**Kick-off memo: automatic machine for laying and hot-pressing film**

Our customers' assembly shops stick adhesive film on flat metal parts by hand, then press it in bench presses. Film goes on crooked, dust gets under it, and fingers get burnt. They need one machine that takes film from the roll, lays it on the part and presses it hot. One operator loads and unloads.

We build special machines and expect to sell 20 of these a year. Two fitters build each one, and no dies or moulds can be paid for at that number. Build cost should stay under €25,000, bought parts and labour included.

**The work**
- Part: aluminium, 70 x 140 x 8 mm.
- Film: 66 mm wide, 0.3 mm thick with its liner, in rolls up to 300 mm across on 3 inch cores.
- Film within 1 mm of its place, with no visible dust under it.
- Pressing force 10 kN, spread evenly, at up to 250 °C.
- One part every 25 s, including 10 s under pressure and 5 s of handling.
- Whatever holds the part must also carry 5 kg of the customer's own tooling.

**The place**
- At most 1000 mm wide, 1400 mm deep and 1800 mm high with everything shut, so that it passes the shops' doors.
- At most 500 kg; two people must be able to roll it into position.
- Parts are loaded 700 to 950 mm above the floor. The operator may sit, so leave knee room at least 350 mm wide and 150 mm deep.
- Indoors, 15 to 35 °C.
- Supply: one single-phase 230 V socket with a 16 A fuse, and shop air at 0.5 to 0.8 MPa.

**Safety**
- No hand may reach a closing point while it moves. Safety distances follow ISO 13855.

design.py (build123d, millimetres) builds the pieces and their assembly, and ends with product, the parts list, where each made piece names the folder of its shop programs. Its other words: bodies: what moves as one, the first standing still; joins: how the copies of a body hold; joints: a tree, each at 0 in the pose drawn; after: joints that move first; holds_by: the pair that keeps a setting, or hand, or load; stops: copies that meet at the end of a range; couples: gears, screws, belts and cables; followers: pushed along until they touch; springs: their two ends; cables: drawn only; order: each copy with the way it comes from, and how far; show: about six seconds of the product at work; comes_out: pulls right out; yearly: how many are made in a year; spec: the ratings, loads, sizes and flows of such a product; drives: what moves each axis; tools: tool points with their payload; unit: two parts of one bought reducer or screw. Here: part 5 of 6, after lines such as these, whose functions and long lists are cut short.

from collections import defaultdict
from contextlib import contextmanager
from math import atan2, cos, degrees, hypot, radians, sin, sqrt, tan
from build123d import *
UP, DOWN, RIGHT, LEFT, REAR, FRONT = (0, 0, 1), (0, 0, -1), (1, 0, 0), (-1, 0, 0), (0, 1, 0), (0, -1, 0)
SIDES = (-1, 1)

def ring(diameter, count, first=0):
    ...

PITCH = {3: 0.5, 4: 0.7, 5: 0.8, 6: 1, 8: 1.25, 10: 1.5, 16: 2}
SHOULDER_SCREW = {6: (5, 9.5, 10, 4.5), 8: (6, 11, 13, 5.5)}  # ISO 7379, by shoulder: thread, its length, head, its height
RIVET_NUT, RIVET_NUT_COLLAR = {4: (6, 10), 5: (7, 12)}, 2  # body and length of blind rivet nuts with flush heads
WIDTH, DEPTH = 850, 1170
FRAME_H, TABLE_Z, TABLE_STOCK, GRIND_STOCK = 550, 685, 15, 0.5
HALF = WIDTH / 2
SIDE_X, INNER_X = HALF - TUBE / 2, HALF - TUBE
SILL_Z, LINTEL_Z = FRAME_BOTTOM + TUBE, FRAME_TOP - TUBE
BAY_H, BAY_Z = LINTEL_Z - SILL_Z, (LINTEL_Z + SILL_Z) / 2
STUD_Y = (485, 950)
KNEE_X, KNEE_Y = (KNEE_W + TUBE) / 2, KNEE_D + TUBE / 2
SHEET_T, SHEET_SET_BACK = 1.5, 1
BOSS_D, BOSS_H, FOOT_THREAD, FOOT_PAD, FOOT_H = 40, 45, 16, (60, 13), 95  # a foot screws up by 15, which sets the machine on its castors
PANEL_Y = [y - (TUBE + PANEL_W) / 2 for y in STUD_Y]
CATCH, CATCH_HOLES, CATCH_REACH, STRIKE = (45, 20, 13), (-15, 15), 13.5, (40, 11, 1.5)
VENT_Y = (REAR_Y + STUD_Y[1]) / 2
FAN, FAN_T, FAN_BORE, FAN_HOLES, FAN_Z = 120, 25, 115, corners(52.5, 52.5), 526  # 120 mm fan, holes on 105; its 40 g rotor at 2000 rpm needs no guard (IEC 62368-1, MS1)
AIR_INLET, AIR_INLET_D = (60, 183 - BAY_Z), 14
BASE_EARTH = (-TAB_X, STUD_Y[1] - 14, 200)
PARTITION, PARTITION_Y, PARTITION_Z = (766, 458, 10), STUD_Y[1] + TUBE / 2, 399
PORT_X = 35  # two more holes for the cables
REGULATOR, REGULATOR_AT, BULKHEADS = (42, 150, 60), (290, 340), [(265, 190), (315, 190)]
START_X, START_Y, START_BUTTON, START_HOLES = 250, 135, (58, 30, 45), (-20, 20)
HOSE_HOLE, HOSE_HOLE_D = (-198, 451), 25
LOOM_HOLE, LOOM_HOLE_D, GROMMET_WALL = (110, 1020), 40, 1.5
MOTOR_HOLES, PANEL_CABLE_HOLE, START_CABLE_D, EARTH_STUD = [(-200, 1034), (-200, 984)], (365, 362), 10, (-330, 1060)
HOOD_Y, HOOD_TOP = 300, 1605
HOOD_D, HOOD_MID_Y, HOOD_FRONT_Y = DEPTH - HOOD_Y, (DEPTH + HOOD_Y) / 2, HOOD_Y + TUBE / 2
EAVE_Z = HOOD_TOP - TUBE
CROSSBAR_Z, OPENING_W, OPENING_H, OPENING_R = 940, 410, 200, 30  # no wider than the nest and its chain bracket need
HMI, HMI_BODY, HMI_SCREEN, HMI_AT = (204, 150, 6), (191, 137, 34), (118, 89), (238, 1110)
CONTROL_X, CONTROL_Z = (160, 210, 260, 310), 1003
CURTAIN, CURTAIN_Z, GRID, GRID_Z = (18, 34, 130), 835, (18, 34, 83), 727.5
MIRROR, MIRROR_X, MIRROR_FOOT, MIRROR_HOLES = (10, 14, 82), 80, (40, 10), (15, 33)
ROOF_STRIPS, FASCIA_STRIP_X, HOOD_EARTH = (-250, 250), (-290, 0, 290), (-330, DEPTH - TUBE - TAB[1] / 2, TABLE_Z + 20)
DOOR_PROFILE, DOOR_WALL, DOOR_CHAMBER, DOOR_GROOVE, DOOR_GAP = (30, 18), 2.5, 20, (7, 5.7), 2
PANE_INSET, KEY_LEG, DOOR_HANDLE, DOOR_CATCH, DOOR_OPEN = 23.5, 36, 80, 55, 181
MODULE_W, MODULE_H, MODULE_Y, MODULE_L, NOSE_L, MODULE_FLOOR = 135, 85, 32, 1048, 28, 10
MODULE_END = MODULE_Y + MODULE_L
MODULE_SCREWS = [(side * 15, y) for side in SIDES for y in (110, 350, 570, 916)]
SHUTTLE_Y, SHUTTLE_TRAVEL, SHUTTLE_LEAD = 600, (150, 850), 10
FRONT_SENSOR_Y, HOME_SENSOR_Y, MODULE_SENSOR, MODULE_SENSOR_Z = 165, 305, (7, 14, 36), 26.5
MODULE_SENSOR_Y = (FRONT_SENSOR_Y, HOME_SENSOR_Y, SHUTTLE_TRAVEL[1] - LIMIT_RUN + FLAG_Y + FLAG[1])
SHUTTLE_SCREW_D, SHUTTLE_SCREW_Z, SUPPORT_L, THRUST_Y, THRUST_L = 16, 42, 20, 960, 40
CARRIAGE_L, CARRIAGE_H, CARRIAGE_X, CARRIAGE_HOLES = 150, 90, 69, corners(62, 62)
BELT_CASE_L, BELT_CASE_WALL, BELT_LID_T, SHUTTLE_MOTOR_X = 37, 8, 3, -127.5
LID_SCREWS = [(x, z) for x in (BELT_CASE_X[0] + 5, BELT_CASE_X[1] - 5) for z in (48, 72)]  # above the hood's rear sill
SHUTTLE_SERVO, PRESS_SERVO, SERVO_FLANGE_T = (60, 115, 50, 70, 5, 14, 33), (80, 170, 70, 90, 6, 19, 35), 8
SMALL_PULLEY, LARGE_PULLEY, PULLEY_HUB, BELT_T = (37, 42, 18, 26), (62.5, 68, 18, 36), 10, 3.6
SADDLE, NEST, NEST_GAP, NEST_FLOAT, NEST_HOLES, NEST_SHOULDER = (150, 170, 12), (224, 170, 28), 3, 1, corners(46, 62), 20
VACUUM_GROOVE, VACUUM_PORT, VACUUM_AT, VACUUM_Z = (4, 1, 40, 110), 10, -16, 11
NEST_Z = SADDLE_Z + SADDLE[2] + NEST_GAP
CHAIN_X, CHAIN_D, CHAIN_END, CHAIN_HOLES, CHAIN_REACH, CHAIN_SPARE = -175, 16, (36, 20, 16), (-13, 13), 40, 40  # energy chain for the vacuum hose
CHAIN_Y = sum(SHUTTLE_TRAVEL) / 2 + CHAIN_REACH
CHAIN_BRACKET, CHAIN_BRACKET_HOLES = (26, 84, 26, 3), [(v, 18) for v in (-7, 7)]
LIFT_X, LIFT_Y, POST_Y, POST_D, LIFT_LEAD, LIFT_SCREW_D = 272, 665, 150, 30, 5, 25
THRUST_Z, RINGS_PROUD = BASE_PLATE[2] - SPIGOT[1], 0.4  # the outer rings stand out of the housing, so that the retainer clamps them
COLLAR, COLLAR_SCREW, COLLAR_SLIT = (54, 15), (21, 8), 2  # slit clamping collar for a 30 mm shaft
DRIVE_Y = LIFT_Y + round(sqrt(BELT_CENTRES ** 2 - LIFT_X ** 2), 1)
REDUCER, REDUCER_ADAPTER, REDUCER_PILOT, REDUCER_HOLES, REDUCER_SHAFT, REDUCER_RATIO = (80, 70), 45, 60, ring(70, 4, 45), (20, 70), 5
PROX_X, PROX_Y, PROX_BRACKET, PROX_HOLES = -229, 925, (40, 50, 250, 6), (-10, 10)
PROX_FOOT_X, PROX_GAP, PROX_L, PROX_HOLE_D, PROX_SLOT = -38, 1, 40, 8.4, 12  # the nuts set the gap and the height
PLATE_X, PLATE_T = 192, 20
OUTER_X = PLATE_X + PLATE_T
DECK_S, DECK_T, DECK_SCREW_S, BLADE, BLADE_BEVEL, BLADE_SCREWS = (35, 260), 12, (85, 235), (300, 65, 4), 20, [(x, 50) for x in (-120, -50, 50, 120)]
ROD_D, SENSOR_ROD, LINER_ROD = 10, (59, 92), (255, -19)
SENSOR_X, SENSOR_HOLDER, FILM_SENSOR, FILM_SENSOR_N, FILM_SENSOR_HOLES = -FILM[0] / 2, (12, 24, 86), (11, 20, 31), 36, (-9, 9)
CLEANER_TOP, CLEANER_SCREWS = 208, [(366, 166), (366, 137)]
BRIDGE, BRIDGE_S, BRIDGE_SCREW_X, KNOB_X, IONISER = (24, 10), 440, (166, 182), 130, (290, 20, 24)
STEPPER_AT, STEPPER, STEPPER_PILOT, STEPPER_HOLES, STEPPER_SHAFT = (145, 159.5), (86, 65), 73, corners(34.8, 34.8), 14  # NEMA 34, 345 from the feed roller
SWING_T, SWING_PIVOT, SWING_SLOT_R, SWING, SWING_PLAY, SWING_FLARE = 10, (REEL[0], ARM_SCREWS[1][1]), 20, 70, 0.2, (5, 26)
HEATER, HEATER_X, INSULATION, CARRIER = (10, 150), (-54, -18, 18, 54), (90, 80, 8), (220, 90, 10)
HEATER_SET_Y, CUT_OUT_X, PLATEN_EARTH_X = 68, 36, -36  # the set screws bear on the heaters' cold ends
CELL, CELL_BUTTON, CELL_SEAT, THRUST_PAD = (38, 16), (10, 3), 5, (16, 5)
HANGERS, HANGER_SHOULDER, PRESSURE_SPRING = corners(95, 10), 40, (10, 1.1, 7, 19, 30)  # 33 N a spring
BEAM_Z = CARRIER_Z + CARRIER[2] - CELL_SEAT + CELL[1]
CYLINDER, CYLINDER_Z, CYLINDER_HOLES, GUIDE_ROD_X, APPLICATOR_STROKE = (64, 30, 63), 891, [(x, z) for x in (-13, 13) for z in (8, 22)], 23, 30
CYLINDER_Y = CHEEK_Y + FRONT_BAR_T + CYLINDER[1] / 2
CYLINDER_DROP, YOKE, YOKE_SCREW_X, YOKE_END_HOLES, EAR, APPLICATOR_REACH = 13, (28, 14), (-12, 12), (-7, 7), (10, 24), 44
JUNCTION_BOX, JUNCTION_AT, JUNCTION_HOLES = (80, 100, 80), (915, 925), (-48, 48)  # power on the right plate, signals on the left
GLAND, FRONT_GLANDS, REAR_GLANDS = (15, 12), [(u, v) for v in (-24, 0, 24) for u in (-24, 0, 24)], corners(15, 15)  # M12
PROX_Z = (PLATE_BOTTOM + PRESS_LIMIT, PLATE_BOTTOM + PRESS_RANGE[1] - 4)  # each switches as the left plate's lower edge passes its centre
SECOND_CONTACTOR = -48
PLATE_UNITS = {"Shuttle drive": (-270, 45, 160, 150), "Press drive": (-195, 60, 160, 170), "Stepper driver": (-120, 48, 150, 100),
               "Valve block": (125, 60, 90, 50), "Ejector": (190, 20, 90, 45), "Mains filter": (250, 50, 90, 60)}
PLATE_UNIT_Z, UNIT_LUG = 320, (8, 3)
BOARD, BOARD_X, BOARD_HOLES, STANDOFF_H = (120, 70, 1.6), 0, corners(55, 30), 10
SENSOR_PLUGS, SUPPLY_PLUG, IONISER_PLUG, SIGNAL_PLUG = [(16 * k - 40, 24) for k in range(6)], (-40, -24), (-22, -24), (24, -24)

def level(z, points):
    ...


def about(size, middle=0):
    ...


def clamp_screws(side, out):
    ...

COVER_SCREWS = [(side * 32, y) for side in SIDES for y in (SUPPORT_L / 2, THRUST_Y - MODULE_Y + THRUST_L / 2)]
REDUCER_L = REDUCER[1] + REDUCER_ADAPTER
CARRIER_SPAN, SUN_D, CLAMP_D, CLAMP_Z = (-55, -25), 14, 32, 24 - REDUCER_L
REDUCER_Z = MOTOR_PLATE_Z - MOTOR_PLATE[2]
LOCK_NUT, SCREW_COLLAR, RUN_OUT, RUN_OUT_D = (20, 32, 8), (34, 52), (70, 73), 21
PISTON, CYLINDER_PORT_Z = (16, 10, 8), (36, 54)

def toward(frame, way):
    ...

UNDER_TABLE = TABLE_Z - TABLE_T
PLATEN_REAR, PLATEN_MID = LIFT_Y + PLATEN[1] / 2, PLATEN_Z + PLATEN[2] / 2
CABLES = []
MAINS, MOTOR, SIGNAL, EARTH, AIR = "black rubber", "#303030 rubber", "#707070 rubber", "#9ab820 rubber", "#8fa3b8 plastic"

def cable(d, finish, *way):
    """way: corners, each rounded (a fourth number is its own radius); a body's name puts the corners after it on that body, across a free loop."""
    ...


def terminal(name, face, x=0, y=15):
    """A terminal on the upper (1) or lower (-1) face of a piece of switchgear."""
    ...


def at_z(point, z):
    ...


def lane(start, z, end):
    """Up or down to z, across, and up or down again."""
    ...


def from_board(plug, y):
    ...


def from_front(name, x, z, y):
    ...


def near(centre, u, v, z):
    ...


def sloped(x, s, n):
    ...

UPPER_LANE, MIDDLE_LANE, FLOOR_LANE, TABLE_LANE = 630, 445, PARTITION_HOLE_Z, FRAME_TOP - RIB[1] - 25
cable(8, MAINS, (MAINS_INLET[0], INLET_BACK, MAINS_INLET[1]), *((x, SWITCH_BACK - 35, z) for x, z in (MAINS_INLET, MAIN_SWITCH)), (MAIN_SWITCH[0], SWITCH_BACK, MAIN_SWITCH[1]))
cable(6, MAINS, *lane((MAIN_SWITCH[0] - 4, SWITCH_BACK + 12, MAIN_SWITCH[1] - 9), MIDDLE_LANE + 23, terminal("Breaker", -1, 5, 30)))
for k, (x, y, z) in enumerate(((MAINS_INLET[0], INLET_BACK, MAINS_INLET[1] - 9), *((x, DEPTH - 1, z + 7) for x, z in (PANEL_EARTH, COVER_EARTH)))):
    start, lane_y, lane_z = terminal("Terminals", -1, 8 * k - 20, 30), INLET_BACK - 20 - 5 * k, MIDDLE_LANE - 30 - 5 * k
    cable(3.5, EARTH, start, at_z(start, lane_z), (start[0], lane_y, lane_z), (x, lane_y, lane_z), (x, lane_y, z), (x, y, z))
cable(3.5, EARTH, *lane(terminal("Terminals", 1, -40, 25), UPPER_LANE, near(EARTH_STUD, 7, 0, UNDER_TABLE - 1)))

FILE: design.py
start, tag = terminal("Terminals", -1, -28, 14), (BASE_EARTH[0] + 7, BASE_EARTH[1] - 1, BASE_EARTH[2])
cable(3.5, EARTH, start, at_z(start, tag[2]), (start[0], tag[1] - 30, tag[2]), near(tag, 0, -30, tag[2]), tag)
riser, tag = near(MOTOR_HOLES[0], -7, 3, TABLE_Z + 50), near(HOOD_EARTH, 7, 0, HOOD_EARTH[2] + 1)
cable(3.5, EARTH, *lane(terminal("Terminals", 1, -28, 25), UPPER_LANE + 15, riser), at_z(tag, riser[2]), tag)
for d, finish, start, z, end in (
        (6, MAINS, ("Breaker", 1, 0, 35), UPPER_LANE - 10, ("Contactor", 1, -5, 35)),
        (5, MAINS, ("Breaker", 1, 0, 24), UPPER_LANE - 5, ("Control supply", 1, 10, 24)),
        (6, MAINS, ("Contactor", -1, 5, 25), MIDDLE_LANE + 30, ("Contactor", -1, SECOND_CONTACTOR + 5, 25)),
        (6, MAINS, ("Mains filter", 1, -12, 12), MIDDLE_LANE + 5, ("Terminals", -1, 38, 12)),
        (5, MAINS, ("Terminals", -1, -35, 25), MIDDLE_LANE, ("Shuttle drive", 1, -5, 25)),
        (6, MAINS, ("Terminals", -1, 10, 25), MIDDLE_LANE + 10, ("Press drive", 1, -10, 25)),
        (6, MAINS, ("Terminals", 1, 15, 25), UPPER_LANE - 14, ("Heater relay", 1, -10, 25)),
        (5, MAINS, ("Terminals", -1, 28, 20), MIDDLE_LANE + 19, ("Heater relay", -1, 0, 20)),
        (5, MAINS, ("Heater relay", -1, 15, 70), MIDDLE_LANE + 10, ("Stepper supply", -1, 20, 70)),
        (5, MOTOR, ("Stepper supply", -1, 0, 78), MIDDLE_LANE - 15, ("Stepper driver", 1, 12, 78)),
        (4, SIGNAL, ("Control supply", -1, -18, 28), MIDDLE_LANE + 12, ("Controller", -1, 65, 28)),
        (4, SIGNAL, ("Control supply", -1, -10, 62), MIDDLE_LANE - 5, ("Safety relay", -1, 0, 62)),
        (4, SIGNAL, ("Control supply", 1, -15, 12), UPPER_LANE - 5, ("Terminals", 1, -10, 12)),
        (4, SIGNAL, ("Safety relay", -1, 5, 52), MIDDLE_LANE - 12, ("Contactor", -1, -10, 52)),
        (4, SIGNAL, ("Safety relay", -1, 12, 56), MIDDLE_LANE - 17, ("Contactor", -1, SECOND_CONTACTOR - 10, 56)),
        (4, SIGNAL, ("Safety relay", -1, -15, 70), MIDDLE_LANE - 10, ("Shuttle drive", 1, 0, 70)),
        (4, SIGNAL, ("Safety relay", -1, -8, 76), MIDDLE_LANE - 20, ("Press drive", 1, -25, 76)),
        (4, SIGNAL, ("Safety relay", -1, 17, 68), MIDDLE_LANE - 25, ("Stepper driver", 1, -5, 68)),
        (4, SIGNAL, ("Safety relay", -1, 17, 20), MIDDLE_LANE - 22, ("Valve block", 1, -20, 20)),
        (4, SIGNAL, ("Safety relay", -1, -5, 44), MIDDLE_LANE + 28, ("Controller", -1, -40, 44)),
        (4, SIGNAL, ("Controller", 1, -60, 22), UPPER_LANE - 24, ("Heat controller", 1, 0, 22)),
        (4, SIGNAL, ("Controller", 1, -45, 22), UPPER_LANE - 15, ("Force amplifier", 1, 0, 22)),
        (3, SIGNAL, ("Heat controller", 1, -8, 32), UPPER_LANE - 20, ("Heater relay", 1, 10, 32)),
        (5, SIGNAL, ("Controller", -1, -55, 36), MIDDLE_LANE + 15, ("Shuttle drive", 1, 5, 36)),
        (5, SIGNAL, ("Controller", -1, -25, 36), MIDDLE_LANE + 2, ("Press drive", 1, 10, 36)),
        (4, SIGNAL, ("Controller", -1, -10, 36), MIDDLE_LANE - 15, ("Stepper driver", 1, 0, 36)),
        (4, SIGNAL, ("Controller", -1, 40, 36), MIDDLE_LANE - 30, ("Valve block", 1, -20, 36)),
        (4, SIGNAL, ("Controller", -1, 50, 36), MIDDLE_LANE - 20, ("Ejector", 1, 0, 36)),
        (6, AIR, ("Valve block", 1, 10, 15), MIDDLE_LANE - 50, ("Ejector", 1, 0, 15))):
    cable(d, finish, *lane(terminal(*start), z, terminal(*end)))
start, end = terminal("Contactor", 1, SECOND_CONTACTOR, 35), terminal("Mains filter", 1, 5, 45)
cable(6, MAINS, start, at_z(start, UPPER_LANE - 10), near(start, 0, 90, UPPER_LANE - 10), near(start, 0, 90, MIDDLE_LANE - 30), at_z(end, MIDDLE_LANE - 30), end)
INLET, BULKHEAD_BACK = (HALF - SHEET_SET_BACK - 20, VENT_Y + AIR_INLET[0], BAY_Z + AIR_INLET[1]), DEPTH + SHEET_T - 20
cable(8, AIR, INLET, (BULKHEADS[1][0], *INLET[1:]), (BULKHEADS[1][0], BULKHEAD_BACK, BULKHEADS[1][1]))
for side, (x, z) in zip(SIDES, BULKHEADS):
    port = (REGULATOR_AT[0] + side * 12, DEPTH + SHEET_T + 40, REGULATOR_AT[1] - REGULATOR[1] / 2)
    cable(8, AIR, (x, DEPTH + SHEET_T + 5, z), (x, port[1], z), at_z(port, port[2] - 15), port)
end = terminal("Valve block", -1, 15, 30)
cable(8, AIR, (BULKHEADS[0][0], BULKHEAD_BACK, BULKHEADS[0][1]), (BULKHEADS[0][0], end[1], BULKHEADS[0][1]), at_z(end, BULKHEADS[0][1]), end)
for side, end in zip(SIDES, (("Terminals", -1, -42, 15), ("Control supply", -1, 15, 75))):
    cable(4, SIGNAL, *lane((side * (SIDE_X - 5), VENT_Y, FAN_Z - FAN / 2), MIDDLE_LANE, terminal(*end)))
for d, plug, y, end in ((4, SUPPLY_PLUG, 95, ("Control supply", -1, 5, 70)), (5, SIGNAL_PLUG, 90, ("Controller", -1, 10, 50))):
    start, out = from_board(plug, y)
    cable(d, SIGNAL, start, *lane(out, MIDDLE_LANE - 40, terminal(*end)))

# ---- Shuttle and press
for d, (x, y), share, u in ((7, MOTOR_HOLES[0], 0.4, 10), (5, MOTOR_HOLES[1], 0.85, -10)):
    socket_at = (SHUTTLE_MOTOR_X - SHUTTLE_SERVO[0] / 2 - 13, MODULE_END - share * SHUTTLE_SERVO[1], TABLE_Z + SHUTTLE_SCREW_Z)
    cable(d, MOTOR, *lane(terminal("Shuttle drive", 1, u, 120), UPPER_LANE + 6, (x, *socket_at[1:])), socket_at)
for d, share, u, x in ((9, 0.4, -8, -115), (5, 0.85, 8, -80)):
    socket_at = (-PRESS_SERVO[0] / 2 - 13, DRIVE_Y, TABLE_Z + REDUCER_Z - REDUCER_L - share * PRESS_SERVO[1])
    start = terminal("Press drive", -1, 0, 120 + u)
    cable(d, MOTOR, start, at_z(start, FLOOR_LANE), (u - PORT_X, start[1], FLOOR_LANE), (u - PORT_X, PARTITION_Y - 80, FLOOR_LANE), (x, DRIVE_Y, FLOOR_LANE), (x, *socket_at[1:]), socket_at)
for k, y in enumerate(MODULE_SENSOR_Y):
    start, out = from_board(SENSOR_PLUGS[k], 140)
    x, z = MODULE_W / 2 + (2, 5.2, 3.5)[k], TABLE_Z + 12 + 5 * k  # along the module's foot, under the flag's way and the other sensors, behind the mirror and the anvil
    riser = near(LOOM_HOLE, -12 + 4 * abs(k - 1), 4 * k - 12, z)
    way = [(x, MODULE_SENSOR_Y[-1] + 30, TABLE_Z + 2), (x, y + 55, TABLE_Z + 2), (x, y + 20, z)] if k < 2 else []
    cable(3, MAINS, start, *lane(out, UPPER_LANE + 25, riser), (x, THRUST_Y, z), *way, (x, y + MODULE_SENSOR[1] / 2, z))
for k, z in enumerate(PROX_Z):
    start, out = from_board(SENSOR_PLUGS[4 + k], 140 + 5 * k)
    tail = -OUTER_X - PROX_GAP - PROX_L
    cable(3, MAINS, start, *lane(out, UPPER_LANE + 25, near(MOTOR_HOLES[1], -7, 8 * k - 4, TABLE_Z + 25)), (tail - 15 - 6 * k, PROX_Y, TABLE_Z + 25), (tail - 15 - 6 * k, PROX_Y, z), (tail, PROX_Y, z))
VACUUM = (-NEST[0] / 2 - 16, SHUTTLE_Y, NEST_Z + VACUUM_Z)
CHAIN_LOW, CHAIN_HIGH = TABLE_Z + CHAIN_END[2] / 2, NEST_Z + CHAIN_BRACKET[3] + CHAIN_END[2] / 2
CHAIN_R, CHAIN_TURN = (CHAIN_HIGH - CHAIN_LOW) / 2, (CHAIN_Y + SHUTTLE_Y + CHAIN_REACH + (SHUTTLE_TRAVEL[1] - SHUTTLE_TRAVEL[0]) / 2 + CHAIN_SPARE) / 2
CHAIN_LOOP = [["frame", [CHAIN_X, CHAIN_Y + CHAIN_END[1] / 2, CHAIN_LOW], REAR], ["shuttle", [CHAIN_X, CHAIN_TURN, CHAIN_LOW], REAR],
              ["shuttle", [CHAIN_X, CHAIN_TURN + CHAIN_R, CHAIN_LOW + CHAIN_R], UP], ["shuttle", [CHAIN_X, CHAIN_TURN, CHAIN_HIGH], FRONT],
              ["nest", [CHAIN_X, SHUTTLE_Y + CHAIN_REACH + CHAIN_END[1] / 2, CHAIN_HIGH], FRONT]]
CABLES.append({"d": CHAIN_D, "finish": "black plastic", "through": CHAIN_LOOP})  # the energy chain with the hose in it, drawn as a round cable
start = terminal("Ejector", -1, 0, 35)
cable(6, AIR, start, at_z(start, FLOOR_LANE + 12), (-PORT_X, start[1], FLOOR_LANE + 12), (-PORT_X, PARTITION_Y - 50, FLOOR_LANE + 12), (-PORT_X, PARTITION_Y - 50, TABLE_LANE),
      (HOSE_HOLE[0], LIFT_Y, TABLE_LANE), (*HOSE_HOLE, TABLE_LANE), (*HOSE_HOLE, CHAIN_LOW + 12), (CHAIN_X, CHAIN_Y - 35, CHAIN_LOW), (CHAIN_X, CHAIN_Y, CHAIN_LOW))
cable(6, AIR, "nest", (CHAIN_X, SHUTTLE_Y + CHAIN_REACH, CHAIN_HIGH), (CHAIN_X, *VACUUM[1:]), VACUUM)

# ---- The loom to the head, and the head's own leads
BOX_X, BOX_REACH = PLATE_X - JUNCTION_BOX[0] / 2, JUNCTION_BOX[1] / 2 + GLAND[1]
LOOP_Y, LOOP_R = JUNCTION_AT[0] + BOX_REACH + 120, 80  # the loop flexes at every stroke, and bends to no less than ten diameters


def gland(side, way, k):
    """A gland's mouth on the right (1) or left (-1) junction box."""
    u, v = (FRONT_GLANDS if way == FRONT else REAR_GLANDS)[k]
    return side * (BOX_X + u), JUNCTION_AT[0] + way[1] * BOX_REACH, JUNCTION_AT[1] + v


def loom(way, z, u, v, end):
    """Up through the table, and in a loop to the rear of the head."""
    tie = near(LOOM_HOLE, u, v, UNDER_TABLE)
    x, y = end[0] if end[0] > 0 else tie[0] - 30, LOOP_Y + v
    across = [(end[0], y, end[2], LOOP_R)] * (x != end[0])
    return *way[:-1], *lane(way[-1], z, tie), "head", ((tie[0] + 2 * x) / 3, y, end[2] - LOOP_R - 5), (x, y, end[2], LOOP_R), *across


for k, (d, finish, way, (u, v), plug) in enumerate((
        (7, MAINS, [terminal("Heater relay", 1, 0, 50)], (10, 7), gland(1, REAR, 3)), (3, SIGNAL, [terminal("Heat controller", 1, 5, 42)], (2, -9), gland(-1, REAR, 0)),
        (4, SIGNAL, [terminal("Force amplifier", 1, 0, 36)], (6, -14), gland(-1, REAR, 1)), (6, MOTOR, [terminal("Stepper driver", 1, -10, 92)], (11, -2), gland(1, REAR, 1)),
        (3, SIGNAL, from_board(SENSOR_PLUGS[3], 130), (-9, 6), gland(-1, REAR, 3)), (3, SIGNAL, from_board(IONISER_PLUG, 150), (-9, 12), gland(-1, REAR, 2)))):
    cable(d, finish, *loom(way, UPPER_LANE + 5 + 2 * k, u, v, plug), plug)
HOT_LEAD = "#d8d0b0 fabric"
for d, finish, start, x, y, z, lane_y in (
        *((4, HOT_LEAD, gland(1, FRONT, k), x, PLATEN_REAR + 6, PLATEN_MID, 790 - 5 * k) for k, x in enumerate(HEATER_X)),
        (4, HOT_LEAD, gland(1, FRONT, 4), CUT_OUT_X, PLATEN_REAR + 12, PLATEN_MID, 780), (3.5, "#9ab820 fabric", gland(1, FRONT, 5), PLATEN_EARTH_X + 7, PLATEN_REAR + 1, PLATEN_MID, 795),
        (3, HOT_LEAD, gland(-1, FRONT, 0), 0, PLATEN_REAR + 16, PLATEN_MID, 785), (3, SIGNAL, gland(-1, FRONT, 3), 0, LIFT_Y + CELL[0] / 2, BEAM_Z - CELL[1] / 2 + 1, 770)):
    cable(d, finish, "head", start, (start[0], lane_y + 35, start[2]), (x, lane_y, z), (x, y, z))


def over_deck(start, n):
    """Forward, and round the deck's upper end."""
    x, _, z = start
    return start, (x, 800, z), sloped(x, DECK_S[1] + 45, n - 25), sloped(x, DECK_S[1] - 10, n)


start = gland(1, FRONT, 8)
cable(6, MOTOR, "head", *over_deck(start, 40), sloped(start[0], STEPPER_AT[0], 40), sloped(start[0], STEPPER_AT[0], STEPPER_AT[1] - STEPPER[0] / 2))
start, x = gland(-1, FRONT, 8), SENSOR_X + FILM_SENSOR[0] / 2
cable(3, SIGNAL, "head", *over_deck(start, FILM_SENSOR_N), sloped(start[0], 110, FILM_SENSOR_N), sloped(x, 110, FILM_SENSOR_N), sloped(x, SENSOR_ROD[0] + FILM_SENSOR[1] / 2, FILM_SENSOR_N))
for k, z in enumerate(CYLINDER_PORT_Z):
    x, (middle, _, _, depth) = BOX_X - 46 - 5 * k, PLATE_UNITS["Valve block"]
    valve = [(middle + 40 * k - 20, PARTITION_Y + y, PLATE_UNIT_Z) for y in (depth, 125)]
    port, start = (0, CYLINDER_Y + CYLINDER[1] / 2 + 8, CYLINDER_Z + z), (x, JUNCTION_AT[0], JUNCTION_AT[1] + 20)
    cable(4, AIR, *loom(valve, UPPER_LANE + 18, 0, 10 - 10 * k, start), *over_deck(start, 44), sloped(x, 70, 44), (x, port[1] + 18, port[2]), near(port, 0, 18, port[2]), port)
start = gland(-1, FRONT, 6)
cable(3, SIGNAL, "head", start, near(start, 0, -30, start[2]), *(sloped(start[0], s, n) for s, n in ((340, 20), (400, 140), (BRIDGE_S, 160), (BRIDGE_S, CLEANER_TOP - IONISER[2]))))


# ---- Controls and the stop circuit
def to_front(way, u, v):
    """From the switchgear through the partition, and forward under the table."""
    x, z = PORT_X + u, FLOOR_LANE + v
    return *way, (x, *way[-1][1:]), (x, way[-1][1], z), (x, PARTITION_Y - 60 + v, z), (x, PARTITION_Y - 60 + v, TABLE_LANE + v), (x + 80, LIFT_Y + 120, TABLE_LANE + v)


def up_the_post(way, u, v, z):
    *way, last = to_front(way, u, v)
    return *way, last, (last[0], PANEL_CABLE_HOLE[1] + v, last[2]), near(PANEL_CABLE_HOLE, u, v, last[2]), near(PANEL_CABLE_HOLE, u, v, z)

HMI_BACK, CONTROL_BACK, CURTAIN_X = HOOD_Y + SHEET_SET_BACK + HMI_BODY[2], HOOD_Y + SHEET_SET_BACK + 42, INNER_X - CURTAIN[0] / 2
cable(6, SIGNAL, *up_the_post(from_front("Controller", -50, -10, 120), -4, 5, HMI_AT[1]), (HMI_AT[0] + 50, PANEL_CABLE_HOLE[1] + 5, HMI_AT[1]), (HMI_AT[0] + 50, HMI_BACK, HMI_AT[1]))
for x in CONTROL_X[:-1]:
    cable(4, SIGNAL, (x, HMI_BACK, HMI_AT[1] - 50), (x, CONTROL_BACK + 15, HMI_AT[1] - 50), (x, CONTROL_BACK + 15, CONTROL_Z), (x, CONTROL_BACK, CONTROL_Z))
safety = [from_front("Safety relay", 4 * side, 9 * k - 22, 156 + 6 * k) for k, side in enumerate((1, -1, 1, -1, 1, -1))]
cable(4, SIGNAL, *up_the_post(safety[0], -6, -2, CONTROL_Z), (CONTROL_X[-1], PANEL_CABLE_HOLE[1] - 2, CONTROL_Z), (CONTROL_X[-1], CONTROL_BACK, CONTROL_Z))
GUARD_BACK = HOOD_FRONT_Y + CURTAIN[1] / 2
cable(4, SIGNAL, *up_the_post(safety[1], 6, -5, CURTAIN_Z), (PANEL_CABLE_HOLE[0] + 6, GUARD_BACK, CURTAIN_Z))
cable(4, SIGNAL, *up_the_post(safety[2], 0, -7, CROSSBAR_Z), (-CURTAIN_X, PANEL_CABLE_HOLE[1] - 7, CROSSBAR_Z), (-CURTAIN_X, PANEL_CABLE_HOLE[1] - 7, CURTAIN_Z), (-CURTAIN_X, GUARD_BACK, CURTAIN_Z))
grids = [from_front("Safety relay", 15, v, 140 + v / 2) for v in (-13, 5)]
cable(4, SIGNAL, *up_the_post(grids[0], 8, 0, GRID_Z), (PANEL_CABLE_HOLE[0] + 8, GUARD_BACK, GRID_Z))
cable(4, SIGNAL, *up_the_post(grids[1], 0, 0, CROSSBAR_Z - 6), (-CURTAIN_X, PANEL_CABLE_HOLE[1], CROSSBAR_Z - 6), (-CURTAIN_X, PANEL_CABLE_HOLE[1], GRID_Z), (-CURTAIN_X, GUARD_BACK, GRID_Z))
for side, way in zip(SIDES, safety[3:5]):
    *way, last = to_front(way, 13 * side, 10)
    cable(4, SIGNAL, *way, last, (last[0], STUD_Y[0] - 50 * side, last[2]), (side * (START_X + 25), KNEE_Y + 60, last[2]), (side * (START_X + 25), KNEE_Y - 20, last[2]),
          (side * START_X, START_Y, last[2]), (side * START_X, START_Y, TABLE_Z))
CONTACT_IN, CONTACT_Z, (CONTACT_NEAR, CONTACT_FAR) = DOOR_PROFILE[1] + STRIKE[2] + CATCH_REACH, EAVE_Z - 4, about(CATCH[0], DOOR_CATCH)
contact_x, contact_y = HALF - CONTACT_IN, DEPTH - CONTACT_IN
cable(4, SIGNAL, *up_the_post(safety[5], 6, 4, CONTACT_Z), (contact_x, PANEL_CABLE_HOLE[1] + 60, CONTACT_Z), (contact_x, HOOD_MID_Y - CONTACT_FAR, CONTACT_Z))
cable(4, SIGNAL, *((side * CONTACT_NEAR, contact_y, CONTACT_Z) for side in SIDES))
for side in SIDES:
    cable(4, SIGNAL, *((side * contact_x, HOOD_MID_Y + end * CONTACT_NEAR, CONTACT_Z) for end in SIDES))
    cable(4, SIGNAL, (side * contact_x, HOOD_MID_Y + CONTACT_FAR, CONTACT_Z), (side * contact_x, contact_y - 30, CONTACT_Z), (side * (contact_x - 30), contact_y, CONTACT_Z),
          (side * CONTACT_FAR, contact_y, CONTACT_Z))
PANEL_CONTACT_X, PANEL_CONTACT_Z, PANEL_LANE_X = SIDE_X + CATCH_REACH - CATCH[1], LINTEL_Z - CATCH[2] / 2, INNER_X - 8


def panel_contact(side, y):
    return (side * PANEL_LANE_X, y, PANEL_CONTACT_Z), (side * PANEL_CONTACT_X, y, PANEL_CONTACT_Z)


*way, last = to_front(from_front("Safety relay", -5, -22, 149), 0, -16)
cable(4, SIGNAL, *way, last, (PANEL_LANE_X, PANEL_Y[1] + 6, last[2]), *panel_contact(1, PANEL_Y[1] + 6))
cable(4, SIGNAL, *((side * PANEL_CONTACT_X, PANEL_Y[0] - 6, PANEL_CONTACT_Z) for side in SIDES))
for side in SIDES:
    cable(4, SIGNAL, *panel_contact(side, PANEL_Y[1] - 6)[::-1], *panel_contact(side, PANEL_Y[0] + 6))

# ======== Joints, materials and finishes
def slide(name, on, moves, at, axis, span):
    return {"name": name, "type": "slide", "on": on, "moves": moves, "at": list(at), "axis": list(axis), "range": list(span)}


def spindle_joint(name, on, frame):
    return {"name": name, "type": "hinge", "on": on, "moves": name, "at": list(frame.position), "axis": list(toward(frame, UP))}


def made(folder, material, finish, **more):
    return {"folder": folder, "material": material, "finish": finish, **more}


def bought(name, finish, grams, **more):
    return {"bought": name, "finish": finish, "grams": grams, **more}


def thread(male, d, start, end, pitch=None):
    return {"male": male, "d": d, "pitch": pitch or PITCH[d], "from": list(start), "to": list(end)}


def taps(d, way, points, depth):
    return [thread(False, d, point, [p - depth * w for p, w in zip(point, way)]) for point in points]


def shoulder_screw(d, length, grams):
    size, reach, _, _ = SHOULDER_SCREW[d]
    return bought(f"shoulder screw ISO 7379 {d} x {length}, M{size}", "blackened steel", grams, threads=[thread(True, size, (0, 0, 0), (0, 0, -reach))])


def clamping_collar():
    x, z = COLLAR_SCREW[0], COLLAR[1] / 2
    return bought("slit clamping collar 30 x 54 x 15", "blackened steel", 165, threads=[thread(False, 6, (x, -COLLAR_SLIT / 2, z), (x, -13, z))])


S235, DC01, C45, STAINLESS, AL, LAMINATE, NBR = "mild steel S235", "steel DC01", "steel C45", "stainless steel 304", "aluminium 6061-T6", "phenolic laminate", "rubber NBR"
DARK_PAINT, PANEL_PAINT, HOOD_PAINT, FLOOR_PAINT, BLACK_PAINT = "#565b5c paint", "#85817d paint", "#96928d paint", "#d8d8d4 paint", "#262628 paint"
BLACK, YELLOW_RUBBER, GREY_ANODISED, MODULE_BLUE = "#1a1a1a plastic", "#c8cc6a rubber", "#7c7e8a anodised aluminium", "#6c7090 anodised aluminium"
MODULE = "ball screw module TOYO ETH14, lead 10, stroke 700, motor on the left"
PIECES = {
    "Front leg": made("front_leg", S235, DARK_PAINT),
    "Rear leg": made("rear_leg", S235, DARK_PAINT),
    "Leg cap": made("leg_cap", S235, DARK_PAINT),
    "Lower side rail": made("lower_side_rail", S235, DARK_PAINT),
    "Upper side rail": made("upper_side_rail", S235, DARK_PAINT),
    "Cross rail": made("cross_rail", S235, DARK_PAINT),
    "Rear rail": made("rear_rail", S235, DARK_PAINT),
    "Stud": made("stud", S235, DARK_PAINT),
    "Knee post": made("knee_post", S235, DARK_PAINT),
    "Knee rail": made("knee_rail", S235, DARK_PAINT),
    "Front sill": made("front_sill", S235, DARK_PAINT),
    "Knee sill": made("knee_sill", S235, DARK_PAINT),
    "Tab": made("tab", S235, DARK_PAINT),
    "Foot plate": made("foot_plate", S235, BLACK_PAINT),
    "Foot boss": made("foot_boss", S235, BLACK_PAINT),
    "Vent strip": made("glazing_strip", S235, DARK_PAINT),
    "Roof strip": made("glazing_strip", S235, HOOD_PAINT),
    "Fascia strip": made("glazing_strip", S235, HOOD_PAINT),
    "Hood tab": made("tab", S235, HOOD_PAINT),
    "Front infill": made("front_infill", DC01, PANEL_PAINT),
    "Slot infill": made("slot_infill", DC01, PANEL_PAINT),
    "Knee back": made("knee_back", DC01, PANEL_PAINT),
    "Knee side": made("knee_side", DC01, PANEL_PAINT),
    "Vent panel": made("vent_panel", DC01, PANEL_PAINT),
    "Rear cover": made("rear_cover", DC01, PANEL_PAINT),
    "Service panel": made("service_panel", DC01, PANEL_PAINT),
    "Wing floor": made("wing_floor", DC01, FLOOR_PAINT),
    "Front floor": made("front_floor", DC01, FLOOR_PAINT),
    "Middle floor": made("middle_floor", DC01, FLOOR_PAINT),
    "Rear floor": made("rear_floor", DC01, FLOOR_PAINT),
    "Vent window": made("vent_window", "acrylic", "clear"),
    "Lower panel": made("lower_panel", "acrylic", "clear #d8d884"),
    "Strike": made("strike", DC01, "zinc steel"),
    "Partition": made("partition", LAMINATE, "#c8642d plastic"),
    "Sensor board": made("sensor_board", "FR4", "green plastic"),
    "Table": made("table", S235, "#8a8a8a paint"),
    "Rib": made("rib", S235, "#8a8a8a paint"),
    "Front post": made("front_post", S235, HOOD_PAINT),
    "Rear post": made("rear_post", S235, HOOD_PAINT),
    "Front top rail": made("front_top_rail", S235, HOOD_PAINT),
    "Rear top rail": made("rear_top_rail", S235, HOOD_PAINT),
    "Side top rail": made("side_top_rail", S235, HOOD_PAINT),
    "Side sill": made("side_sill", S235, HOOD_PAINT),
    "Rear sill": made("rear_sill", S235, HOOD_PAINT),
    "Crossbar": made("crossbar", S235, HOOD_PAINT),
    "Surround": made("surround", DC01, HOOD_PAINT),
    "Fascia": made("fascia", DC01, "#505050 paint"),
    "Packer": made("packer", DC01, "zinc steel"),
    "Window": made("window", "PC", "clear"),
    "Roof": made("roof", "PC", "clear"),
    "Side pane": made("side_pane", "PC", "clear"),
    "Rear pane": made("rear_pane", "PC", "clear"),
    "Hinge stile": made("hinge_stile", "aluminium 6063-T6", "#58585b paint"),
    "Closing stile": made("closing_stile", "aluminium 6063-T6", "#58585b paint"),
    "Side door rail": made("side_door_rail", "aluminium 6063-T6", "#58585b paint"),
    "Rear door rail": made("rear_door_rail", "aluminium 6063-T6", "#58585b paint"),
    "Saddle": made("saddle", AL, "aluminium"),
    "Nest": made("nest", AL, "aluminium"),
    "Anvil": made("anvil", AL, "aluminium"),
    "Die plate": made("die_plate", DC01, "nickel"),
    "Reel flange": made("reel_flange", AL, "aluminium"),
    "Reel hub": made("reel_hub", AL, "aluminium"),
    "Film guide": made("film_guide", AL, "aluminium"),
    "Side block": made("side_block", AL, "aluminium"),
    "Idler": made("idler", AL, "aluminium"),
    "Feed roller": made("feed_roller", AL, "aluminium"),
    "Take-up": made("take_up", AL, "aluminium"),
    "Base plate": made("base_plate", AL, GREY_ANODISED),
    "Post holder": made("post_holder", AL, GREY_ANODISED),
    "Top bar": made("top_bar", AL, GREY_ANODISED),
    "Slider block": made("slider_block", AL, GREY_ANODISED),
    "Slider cap": made("slider_cap", AL, GREY_ANODISED),
    "Left plate": made("left_plate", AL, GREY_ANODISED),
    "Right plate": made("right_plate", AL, GREY_ANODISED),
    "Deck": made("deck", AL, GREY_ANODISED),
    "Sensor holder": made("sensor_holder", AL, GREY_ANODISED),
    "Pinch bracket": made("pinch_bracket", AL, GREY_ANODISED),
    "Pinch bar": made("pinch_bar", AL, GREY_ANODISED),
    "Left cleaner bracket": made("left_cleaner_bracket", AL, GREY_ANODISED),
    "Right cleaner bracket": made("right_cleaner_bracket", AL, GREY_ANODISED),
    "Bridge": made("bridge", AL, GREY_ANODISED),
    "Reel arm": made("reel_arm", AL, GREY_ANODISED),
    "Swing arm": made("swing_arm", AL, GREY_ANODISED),
    "Reel housing": made("reel_housing", AL, GREY_ANODISED),
    "Left nip arm": made("left_nip_arm", AL, GREY_ANODISED),
    "Right nip arm": made("right_nip_arm", AL, GREY_ANODISED),
    "Spring seat": made("spring_seat", AL, GREY_ANODISED),
    "Release lever": made("release_lever", AL, GREY_ANODISED),
    "Left cheek": made("left_cheek", AL, GREY_ANODISED),
    "Right cheek": made("right_cheek", AL, GREY_ANODISED),
    "Front bar": made("front_bar", AL, GREY_ANODISED),
    "Yoke": made("yoke", AL, GREY_ANODISED),
    "Ear": made("ear", AL, GREY_ANODISED),
    "Guide post": made("guide_post", "hardened shaft steel", "chrome"),
    "Bearing housing": made("bearing_housing", C45, "nickel"),
    "Press beam": made("press_beam", C45, "nickel"),
    "Carrier": made("carrier", C45, "blackened steel"),
    "Platen": made("platen", C45, "nickel"),
    "Reel shaft": made("reel_shaft", C45, "nickel"),
    "Roller core": made("roller_core", C45, "nickel"),
    "Nip core": made("nip_core", C45, "nickel"),
    "Mandrel": made("mandrel", C45, "nickel"),
    "Pivot shaft": made("pivot_shaft", C45, "nickel"),
    "Cam shaft": made("cam_shaft", C45, "nickel"),
    "Retainer": made("retainer", S235, "zinc steel"),
    "Motor plate": made("motor_plate", S235, "zinc steel"),
    "Spacer": made("spacer", S235, "zinc steel"),
    "Switch bracket": made("switch_bracket", S235, "zinc steel"),
    "Chain bracket": made("chain_bracket", S235, "zinc steel"),
    "Peel blade": made("peel_blade", "stainless steel 420", "stainless steel"),
    "Tie rod": made("tie_rod", STAINLESS, "stainless steel"),
    "Heat shield": made("heat_shield", STAINLESS, "stainless steel"),
    "Brake disc": made("brake_disc", STAINLESS, "stainless steel"),
    "Clutch washer": made("clutch_washer", STAINLESS, "stainless steel"),
    "Thin sleeve": made("thin_sleeve", NBR, YELLOW_RUBBER),
    "Yellow sleeve": made("silicone_sleeve", "silicone", YELLOW_RUBBER),
    "Black sleeve": made("sleeve", NBR, "black rubber"),
    "Nip sleeve": made("nip_sleeve", NBR, "black rubber"),
    "Brake pad": made("brake_pad", "felt", "grey felt"),
    "Clutch pad": made("brake_pad", "felt", "grey felt"),
    "Brake spring": made("brake_spring", "spring steel", "steel"),
    "Nest spring": made("nest_spring", "spring steel", "steel"),
    "Pressure spring": made("pressure_spring", "spring steel", "steel"),
    "Clutch spring": made("clutch_spring", "spring steel", "steel"),
    "Foot": bought("levelling foot M16 x 95, pad 60", BLACK_PAINT, 400, threads=[thread(True, FOOT_THREAD, (0, 0, FOOT_H), (0, 0, 25))]),
    "Foot nut": {"bought": "ISO4035 M16", "finish": "blackened steel"},
    "Castor fork": bought("swivel castor 75 mm, 150 kg", BLACK_PAINT, 450),
    "Castor wheel": bought("swivel castor 75 mm, 150 kg", "#38383a plastic", 150),
    "Fan": bought("fan 120 x 25, 2000 rpm, 24 V 3 W", BLACK, 170),
    "Fan nut": {"bought": "ISO10511 M4"},
    "Grommet": bought("snap-in cable grommet for a 25 mm hole", "black rubber", 3, material="rubber"),
    "Loom grommet": bought("snap-in cable grommet for a 40 mm hole", "black rubber", 5, material="rubber"),
    "Handle": bought("snap-in recessed pull 120 x 62", "#474866 plastic", 35, material="ABS"),
    "Catch": bought("magnet catch 45 mm, 40 N", "#a0a0a4 plastic", 25),
    "Door catch": bought("coded safety switch 45 mm, two channels, with holding magnet 40 N, 24 V", "#a0a0a4 plastic", 35),
    "Coded strike": bought("coded actuator with steel strike for the safety switch", "zinc steel", 5, material="steel"),
    "Earth tag": bought("ring terminal M6 for 2.5 mm2", "brass", 0.7),
    "Fixed leaf": bought("zinc hinge 62 x 50", BLACK_PAINT, 55),
    "Swinging leaf": bought("zinc hinge 62 x 50", BLACK_PAINT, 50),
    "Corner key": bought("corner key for door profile 30 x 18", "aluminium", 25),
    "Touch panel": bought("touch panel 204 x 150, 24 V 8 W", BLACK, 700, threads=[*(hole for side in SIDES for hole in taps(4, (0, side, 0), clamp_screws(side, 0), 10))]),
    "Screen": bought("touch panel 204 x 150, 24 V 8 W", "#06205c plastic", 60),
    "Panel clamp": bought("mounting clamp for touch panels", BLACK, 10),
    "Control": bought("22 mm lit push button, 24 V", BLACK, 30, threads=[thread(True, 22, (0, 0, 0), (0, 0, -14), 1)]),
    "Red cap": bought("22 mm lit push button, 24 V", "red plastic", 2),
    "White cap": bought("22 mm lit push button, 24 V", "#c8ccd0 plastic", 2),
    "Blue cap": bought("22 mm lit push button, 24 V", "#30407a plastic", 2),
    "Stop button": bought("22 mm emergency stop button, two break contacts", BLACK, 45, threads=[thread(True, 22, (0, 0, 0), (0, 0, -14), 1)]),
    "Stop mushroom": bought("22 mm emergency stop button, two break contacts", "#b01010 plastic", 12),
    "Control nut": bought("ring nut M22 x 1", BLACK, 4, threads=[thread(False, 22, (0, 0, 0), (0, 0, 6), 1)]),
    "Main switch": bought("main switch 230 V 20 A, two pole", "red plastic", 110, threads=[thread(True, 22, (0, 0, 0), (0, 0, -14), 1)]),
    "Mains inlet": bought("snap-in mains inlet socket IEC C20, 230 V 16 A", BLACK, 16, material="PA6 V0"),
    "Earth nut": {"bought": "ISO4032 M6"},
    "Air inlet": bought("bulkhead push-in fitting 8 mm", "blackened steel", 25, threads=[thread(True, AIR_INLET_D, (0, 0, 0), (0, 0, -20), 1)]),
    "Air inlet nut": bought("lock nut M14 x 1", "nickel", 5, threads=[thread(False, AIR_INLET_D, (0, 0, 0), (0, 0, 5), 1)]),
    "Light curtain": bought("safety light curtain 130 mm without blind ends, 14 mm resolution, 24 V 3 W", BLACK_PAINT, 140),
    "Light grid": bought("safety light grid 80 mm, sender and receiver in one, 14 mm resolution, 24 V 3 W", BLACK_PAINT, 100),
    "Curtain mirror": bought("passive mirror column for the safety light grid", BLACK_PAINT, 35, threads=[*taps(4, DOWN, [(0, v, 0) for v in MIRROR_HOLES], MIRROR_FOOT[1])]),
    "Start button": bought("touch start button with guard, 24 V", BLACK, 90, threads=[*taps(4, DOWN, [(u, 0, 0) for u in START_HOLES], 9)]),
    "Top hat rail": bought("DIN rail 35 x 7.5 x 700", "zinc steel", 240),
    "Terminals": bought("terminal blocks 32 A with earth blocks", "grey plastic", 250, material="PA6 V0"),
    "Heater relay": bought("solid state relay 230 V 20 A with heat sink", "#303030 plastic", 420, material="PA6 V0"),
    "Safety relay": bought("configurable safety controller 24 V, 20 safe inputs, 6 safe outputs with off-delay, two-hand function", "yellow plastic", 300, material="PA6 V0"),
    "Force amplifier": bought("load cell amplifier 24 V, 0 to 10 V", "#d8d8d0 plastic", 120, material="PA6 V0"),
    "Heat controller": bought("temperature controller module 24 V, type K", "#d8d8d0 plastic", 180, material="PA6 V0"),
    "Controller": bought("programmable controller 24 V, 24 in, 16 out, 2 analogue inputs 0 to 10 V, 3 pulse axes", "#d8d8d0 plastic", 600, material="PA6 V0"),
    "Stepper supply": bought("power supply 230 V to 48 V 5 A", "#b8b8b8 plastic", 1000, material="PA6 V0"),
    "Control supply": bought("power supply 230 V to 24 V 5 A", "#b8b8b8 plastic", 650, material="PA6 V0"),
    "Mains filter": bought("mains filter 230 V 16 A", "#b8b8b8 plastic", 400, material="PA6 V0"),
    "Contactor": bought("safety contactor with mirror contact 230 V 18 A, coil 24 V", "#d8d8d0 plastic", 400, material="PA6 V0"),
    "Breaker": bought("circuit breaker with earth leakage trip 230 V 16 A 30 mA", "white plastic", 220, material="PA6 V0"),
    "Shuttle drive": bought("servo drive 230 V 400 W, 2.8 A, peak 8.4 A, safe stop 1, safe torque off", "#d8d8d0 plastic", 1000),
    "Press drive": bought("servo drive 230 V 750 W, 5.1 A, peak 15 A, brake output, safe stop 1, safe torque off", "#d8d8d0 plastic", 1500),
    "Stepper driver": bought("stepper driver 48 V 6 A, safe torque off", "#303030 plastic", 550),
    "Valve block": bought("solenoid valve block 24 V, dump valve, 5/2 valve and pressure switch", "#b8b8b8 plastic", 450),
    "Ejector": bought("vacuum ejector with valve and switch, 24 V", "#d8d8d0 plastic", 120),
    "Regulator": bought("filter regulator with lockable shut-off valve", "#b8b8b8 plastic", 450),
    "Standoff": bought("hexagon standoff M3 x 10", "brass", 2, threads=[thread(True, 3, (0, 0, 0), (0, 0, -6)), thread(False, 3, (0, 0, STANDOFF_H), (0, 0, 3))]),
    "Module base": bought(MODULE, MODULE_BLUE, 5800, threads=[*taps(6, DOWN, [(x, y - MODULE_Y, 0) for x, y in MODULE_SCREWS], MODULE_FLOOR)]),
    "Module cover": bought(MODULE, "#f4f2f2 paint", 900),
    "Module nose": bought(MODULE, "#5a5e74 plastic", 150),
    "Front support": bought(MODULE, "aluminium", 330, threads=[*taps(4, UP, [(x, SUPPORT_L / 2, MODULE_H - 3) for x, _ in COVER_SCREWS[::2]], 10)]),
    "Thrust block": bought(MODULE, "aluminium", 680, threads=[*taps(4, UP, [(x, THRUST_L / 2, MODULE_H - 3) for x, _ in COVER_SCREWS[::2]], 10)]),
    "Belt case": bought(MODULE, "aluminium", 850, threads=[*taps(SHUTTLE_SERVO[4], FRONT, [(SHUTTLE_MOTOR_X + u, 0, SHUTTLE_SCREW_Z + v) for u, v in ring(SHUTTLE_SERVO[3], 4, 45)], BELT_CASE_WALL), *taps(4, REAR, [(x, BELT_CASE_L, z) for x, z in LID_SCREWS], 10)]),
    "Belt lid": bought("belt case lid of the ETH14 module", "aluminium", 160),
    "Guide rail": bought(MODULE, "steel", 1300),
    "Guide block": bought(MODULE, "steel", 180),
    "Carriage": bought(MODULE, "aluminium", 1700, threads=[*taps(6, UP, level(CARRIAGE_H, CARRIAGE_HOLES), 14)]),
    "Shuttle nut": bought(MODULE, "steel", 220),
    "Shuttle screw": bought(MODULE, "steel", 1500),
    "Front buffer": bought(MODULE, "black rubber", 3),
    "Rear buffer": bought(MODULE, "black rubber", 6),
    "Module sensor": bought(MODULE, BLACK, 10),
    "Sensor flag": bought(MODULE, "zinc steel", 20),
    "Module inner ring": bought(MODULE, "steel", 9),
    "Module outer ring": bought(MODULE, "steel", 13),
    "Thrust inner ring": bought(MODULE, "steel", 12),
    "Thrust outer ring": bought(MODULE, "steel", 20),
    "Module pulley": bought(MODULE, "aluminium", 60),
    "Shuttle servo": bought("AC servo motor 230 V 400 W, 1.27 N m, 17 bit absolute encoder", BLACK_PAINT, 950),
    "Shuttle rotor": bought("AC servo motor 230 V 400 W, 1.27 N m, 17 bit absolute encoder", "steel", 350),
    "Press servo": bought("AC servo motor 230 V 750 W, 2.39 N m, 24 V brake, 17 bit absolute encoder", BLACK_PAINT, 2400),
    "Press rotor": bought("AC servo motor 230 V 750 W, 2.39 N m, 24 V brake, 17 bit absolute encoder", "steel", 900),
    "Reducer case": bought("planetary reducer, size 80, 5:1, 50 N m, long shaft 20 x 70", "aluminium", 1400, threads=[*taps(6, UP, level(0, REDUCER_HOLES), 12), *taps(PRESS_SERVO[4], DOWN, level(-REDUCER_L, ring(PRESS_SERVO[3], 4, 45)), 15)]),
    "Reducer input": bought("planetary reducer, size 80, 5:1, 50 N m, long shaft 20 x 70", "steel", 200, threads=[thread(False, 5, (CLAMP_D / 2, 0, CLAMP_Z), (PRESS_SERVO[5] / 2, 0, CLAMP_Z))]),
    "Reducer output": bought("planetary reducer, size 80, 5:1, 50 N m, long shaft 20 x 70", "steel", 700),
    "Stepper": bought("stepper motor NEMA 34 x 65, 3 N m, 48 V 4 A", "#3c3c42 paint", 1350),
    "Stepper cap": bought("stepper motor NEMA 34 x 65, 3 N m, 48 V 4 A", "#8c1c22 paint", 50),
    "Stepper rotor": bought("stepper motor NEMA 34 x 65, 3 N m, 48 V 4 A", "steel", 450),
    "Motor pulley": bought("pulley HTD 5M, 24 teeth, bore 14", "aluminium", 55, threads=[thread(False, 5, (SMALL_PULLEY[3] / 2, 0, 0), (7, 0, 0))]),
    "Feed pulley": bought("pulley HTD 5M, 24 teeth, bore 12", "aluminium", 60, threads=[thread(False, 5, (SMALL_PULLEY[3] / 2, 0, 0), (6, 0, 0))]),
    "Screw pulley": bought("pulley HTD 5M, 40 teeth, bore 15 with keyway", "aluminium", 180, threads=[thread(False, 5, (LARGE_PULLEY[3] / 2, 0, 0), (10, 0, 0))]),
    "Twin pulley": bought("twin pulley HTD 5M, 40 teeth, bore 20 with keyway", "aluminium", 320, threads=[thread(False, 5, (LARGE_PULLEY[3] / 2, 0, 0), (13, 0, 0))]),
    "Shuttle belt": bought("toothed belt HTD 375-5M-15", "black rubber", 22, material="rubber"),
    "Feed belt": bought("toothed belt HTD 810-5M-15", "black rubber", 48, material="rubber"),
    "Press belt": bought("toothed belt HTD 800-5M-15", "black rubber", 50, material="rubber"),
    "Round belt": bought("round belt 5 mm, polyurethane", "green rubber", 10, material="rubber"),
    "Lift screw": bought("ball screw 25 x 5 with flanged nut and machined ends", "steel", 1550, threads=[thread(True, LOCK_NUT[0], (0, 0, THRUST_Z - LOCK_NUT[2] - 2), (0, 0, THRUST_Z + 1), 1)]),
    "Lift nut": bought("ball screw 25 x 5 with flanged nut and machined ends", "steel", 390),
    "Lock nut": bought("self-locking bearing nut M20 x 1", "blackened steel", 28, threads=[thread(False, LOCK_NUT[0], (0, 0, 0), (0, 0, -LOCK_NUT[2]), 1)]),
    "Screw key": bought("parallel key DIN 6885 A 5 x 5 x 40", "steel", 8),
    "Reducer key": bought("parallel key DIN 6885 A 6 x 6 x 40", "steel", 11),
    "Bush": bought("dry bush 30 x 34 x 50, solid bronze with PTFE lining", "bronze", 80),
    "Nest bush": bought("dry bush 8 x 10 x 25, PTFE lined bronze", "bronze", 6),
    "Stop collar": clamping_collar(),
    "Clutch collar": clamping_collar(),
    "Inner ring 688": {"bought": "BEARING 688"},
    "Outer ring 688": {"bought": "BEARING 688"},
    "Inner ring 6001": {"bought": "BEARING 6001"},
    "Outer ring 6001": {"bought": "BEARING 6001"},
    "Inner ring 6002": {"bought": "BEARING 6002"},
    "Outer ring 6002": {"bought": "BEARING 6002"},
    "Inner ring 6802": {"bought": "BEARING 6802"},
    "Outer ring 6802": {"bought": "BEARING 6802"},
    "Inner ring 7204": bought("angular contact ball bearing 7204, sealed", "steel", 45),
    "Outer ring 7204": bought("angular contact ball bearing 7204, sealed", "steel", 65),
    "Proximity switch": bought("inductive proximity switch M8, 2 mm on all metals, PNP, 24 V", "nickel", 15, threads=[thread(True, 8, (0, 0, 0), (0, 0, -PROX_L), 1)]),
    "Switch nut": {"bought": "ISO4035 M8x1"},
    "Load cell": bought("button load cell 30 kN, 38 x 16, 10 V, for 150 C", "stainless steel", 110),
    "Thrust pad": bought("hardened thrust pad 16 x 5", "steel", 8),
    "Insulation": bought("mica insulating board for press platens, 8 mm, 500 C, 250 MPa", "#d8d0b0 stone", 120),
    "Press pad": bought("heat press pad 90 x 148 x 2, heat-stabilised silicone for 300 C", "#a8442e rubber", 40),
    "Heater": bought("cartridge heater 10 x 150, 230 V 375 W", "stainless steel", 55),
    "Thermocouple": bought("screw-in thermocouple type K, M6", "stainless steel", 12, threads=[thread(True, 6, (0, 0, 0), (0, 0, -10))]),
    "Thermal cut-out": bought("thermal cut-out 280 C, 230 V 10 A, M4 stud", "stainless steel", 10, threads=[thread(True, 4, (0, 0, 0), (0, 0, -6))]),
    "Vacuum fitting": bought("metal push-in fitting M10, 6 mm hose, for 150 C", "nickel", 14, threads=[thread(True, VACUUM_PORT, (0, 0, 0), (0, 0, -8))]),
    "Chain end": bought("end bracket with strain relief for energy chain 10 x 10", BLACK, 8),
    "Cylinder": bought("guided air cylinder MGPM16-30", "aluminium", 290, threads=[*taps(5, FRONT, [(x, -CYLINDER[1] / 2, z) for x, z in CYLINDER_HOLES], 8)]),
    "Piston": bought("guided air cylinder MGPM16-30", "steel", 210, threads=[*taps(5, DOWN, [(x, 0, -CYLINDER_DROP) for x in YOKE_SCREW_X], 8)]),
    "Film sensor": bought("optical film sensor, PNP, 24 V", "#8c1c22 plastic", 20),
    "Ioniser": bought("ionising bar 290 mm, 24 V 5 W", "#8a8a90 plastic", 220, threads=[*taps(6, UP, [(side * KNOB_X, 0, 0) for side in SIDES], 13)]),
    "White sleeve": bought("peel-off adhesive cleaning roll 32 x 300, on a core of 20", "white paper", 130, material="card"),
    "Waste core": bought("card core 40 x 30.5 x 80", "#b08a58 paper", 30, material="card"),
    "Junction box": bought("junction box 100 x 80 x 80 with 13 glands M12 and plug-in terminals, 230 V 10 A", "grey plastic", 380),
    "Knob": bought("knurled knob M6 x 20", BLACK, 15, threads=[thread(True, 6, (0, 0, 0), (0, 0, -20))]),
    "Thumb screw M6x20": bought("knurled thumb screw M6 x 20", "stainless steel", 38, threads=[thread(True, 6, (0, 0, 0), (0, 0, -20))]),
    "Arm knob": bought("clamping knob M8 x 25", BLACK, 35, threads=[thread(True, 8, (0, 0, 0), (0, 0, -25))]),
    "Grip ring": {"bought": "ORING 71x3"},
    "Brake lock nut": {"bought": "ISO4035 M8"},
    "Brake nut": {"bought": "DIN466 M8", "finish": "blackened steel"},
    "Film": bought("adhesive film 66 mm on its liner", "#1e9628 plastic", 5, material="PET", prop=True),
    "Workpiece": bought("flat part 70 x 140 x 8", "aluminium", 180, prop=True),
    "Dowel": {"bought": "ISO2338 8x24"},
    "Nest dowel": {"bought": "ISO2338 8x40"},
    "Deck dowel": {"bought": "ISO2338 5x20"},
    "Diamond pin": bought("diamond dowel pin 8 m6 x 24, hardened and ground", "steel", 7),
    "Nest diamond pin": bought("diamond dowel pin 8 m6 x 40, hardened and ground", "steel", 11),
    "Deck diamond pin": bought("diamond dowel pin 5 m6 x 20, hardened and ground", "steel", 2.4),
    "Shoulder screw 6x20": shoulder_screw(6, NEST_SHOULDER, 8),
    "Shoulder screw 6x40": shoulder_screw(6, HANGER_SHOULDER, 13),
    "Shoulder screw 8x10": shoulder_screw(8, SWING_T, 11),
    "Washer M5": {"bought": "ISO7089 M5"},
    "Washer M6": {"bought": "ISO7089 M6"},
    "Washer M8": {"bought": "ISO7089 M8"},
    "Rivet nut M4": bought("blind rivet nut M4 x 10, flush head", "zinc steel", 1.2, threads=[thread(False, 4, (0, 0, -RIVET_NUT_COLLAR), (0, 0, -RIVET_NUT[4][1]))]),
    "Rivet nut M5": bought("blind rivet nut M5 x 12, flush head", "zinc steel", 1.8, threads=[thread(False, 5, (0, 0, -RIVET_NUT_COLLAR), (0, 0, -RIVET_NUT[5][1]))]),
    "Screw M3x8": {"bought": "ISO4762 M3x8"},
    "Screw M3x20": {"bought": "ISO4762 M3x20"},
    "Screw M4x12": {"bought": "ISO4762 M4x12"},
    "Screw M4x16": {"bought": "ISO4762 M4x16"},
    "Screw M4x20": {"bought": "ISO4762 M4x20"},
    "Screw M4x30": {"bought": "ISO4762 M4x30"},
    "Screw M4x40": {"bought": "ISO4762 M4x40"},
    "Screw M5x12": {"bought": "ISO4762 M5x12"},
    "Screw M5x16": {"bought": "ISO4762 M5x16"},
    "Screw M5x20": {"bought": "ISO4762 M5x20"},
    "Screw M5x25": {"bought": "ISO4762 M5x25"},
    "Screw M5x40": {"bought": "ISO4762 M5x40"},
    "Screw M6x10": {"bought": "ISO4762 M6x10"},
    "Screw M6x12": {"bought": "ISO4762 M6x12"},
    "Screw M6x16": {"bought": "ISO4762 M6x16"},
    "Screw M6x20": {"bought": "ISO4762 M6x20"},
    "Screw M6x25": {"bought": "ISO4762 M6x25"},
    "Screw M8x16": {"bought": "ISO4762 M8x16"},
    "Screw M8x20": {"bought": "ISO4762 M8x20"},
    "Screw M8x25": {"bought": "ISO4762 M8x25"},
    "Screw M8x30": {"bought": "ISO4762 M8x30"},
    "Screw M8x90": {"bought": "ISO4762 M8x90"},
    "Button screw M4x8": {"bought": "ISO7380 M4x8"},
    "Button screw M4x10": {"bought": "ISO7380 M4x10"},
    "Button screw M4x12": {"bought": "ISO7380 M4x12"},
    "Button screw M4x35": {"bought": "ISO7380 M4x35", "finish": "blackened steel"},
    "Button screw M5x12": {"bought": "ISO7380 M5x12"},
    "Button screw M5x16": {"bought": "ISO7380 M5x16"},
    "Sunk screw M4x10": {"bought": "ISO10642 M4x10", "finish": "blackened steel"},
    "Sunk screw M4x12": {"bought": "ISO10642 M4x12", "finish": "blackened steel"},
    "Sunk screw M5x16": {"bought": "ISO10642 M5x16", "finish": "blackened steel"},
    "Sunk screw M6x30": {"bought": "ISO10642 M6x30", "finish": "stainless steel"},
    "Set screw M4x5": {"bought": "ISO4026 M4x5"},
    "Set screw M5x6": {"bought": "ISO4026 M5x6"},
    "Set screw M5x8": {"bought": "ISO4026 M5x8"},
    "Set screw M6x6": {"bought": "ISO4026 M6x6"},
}
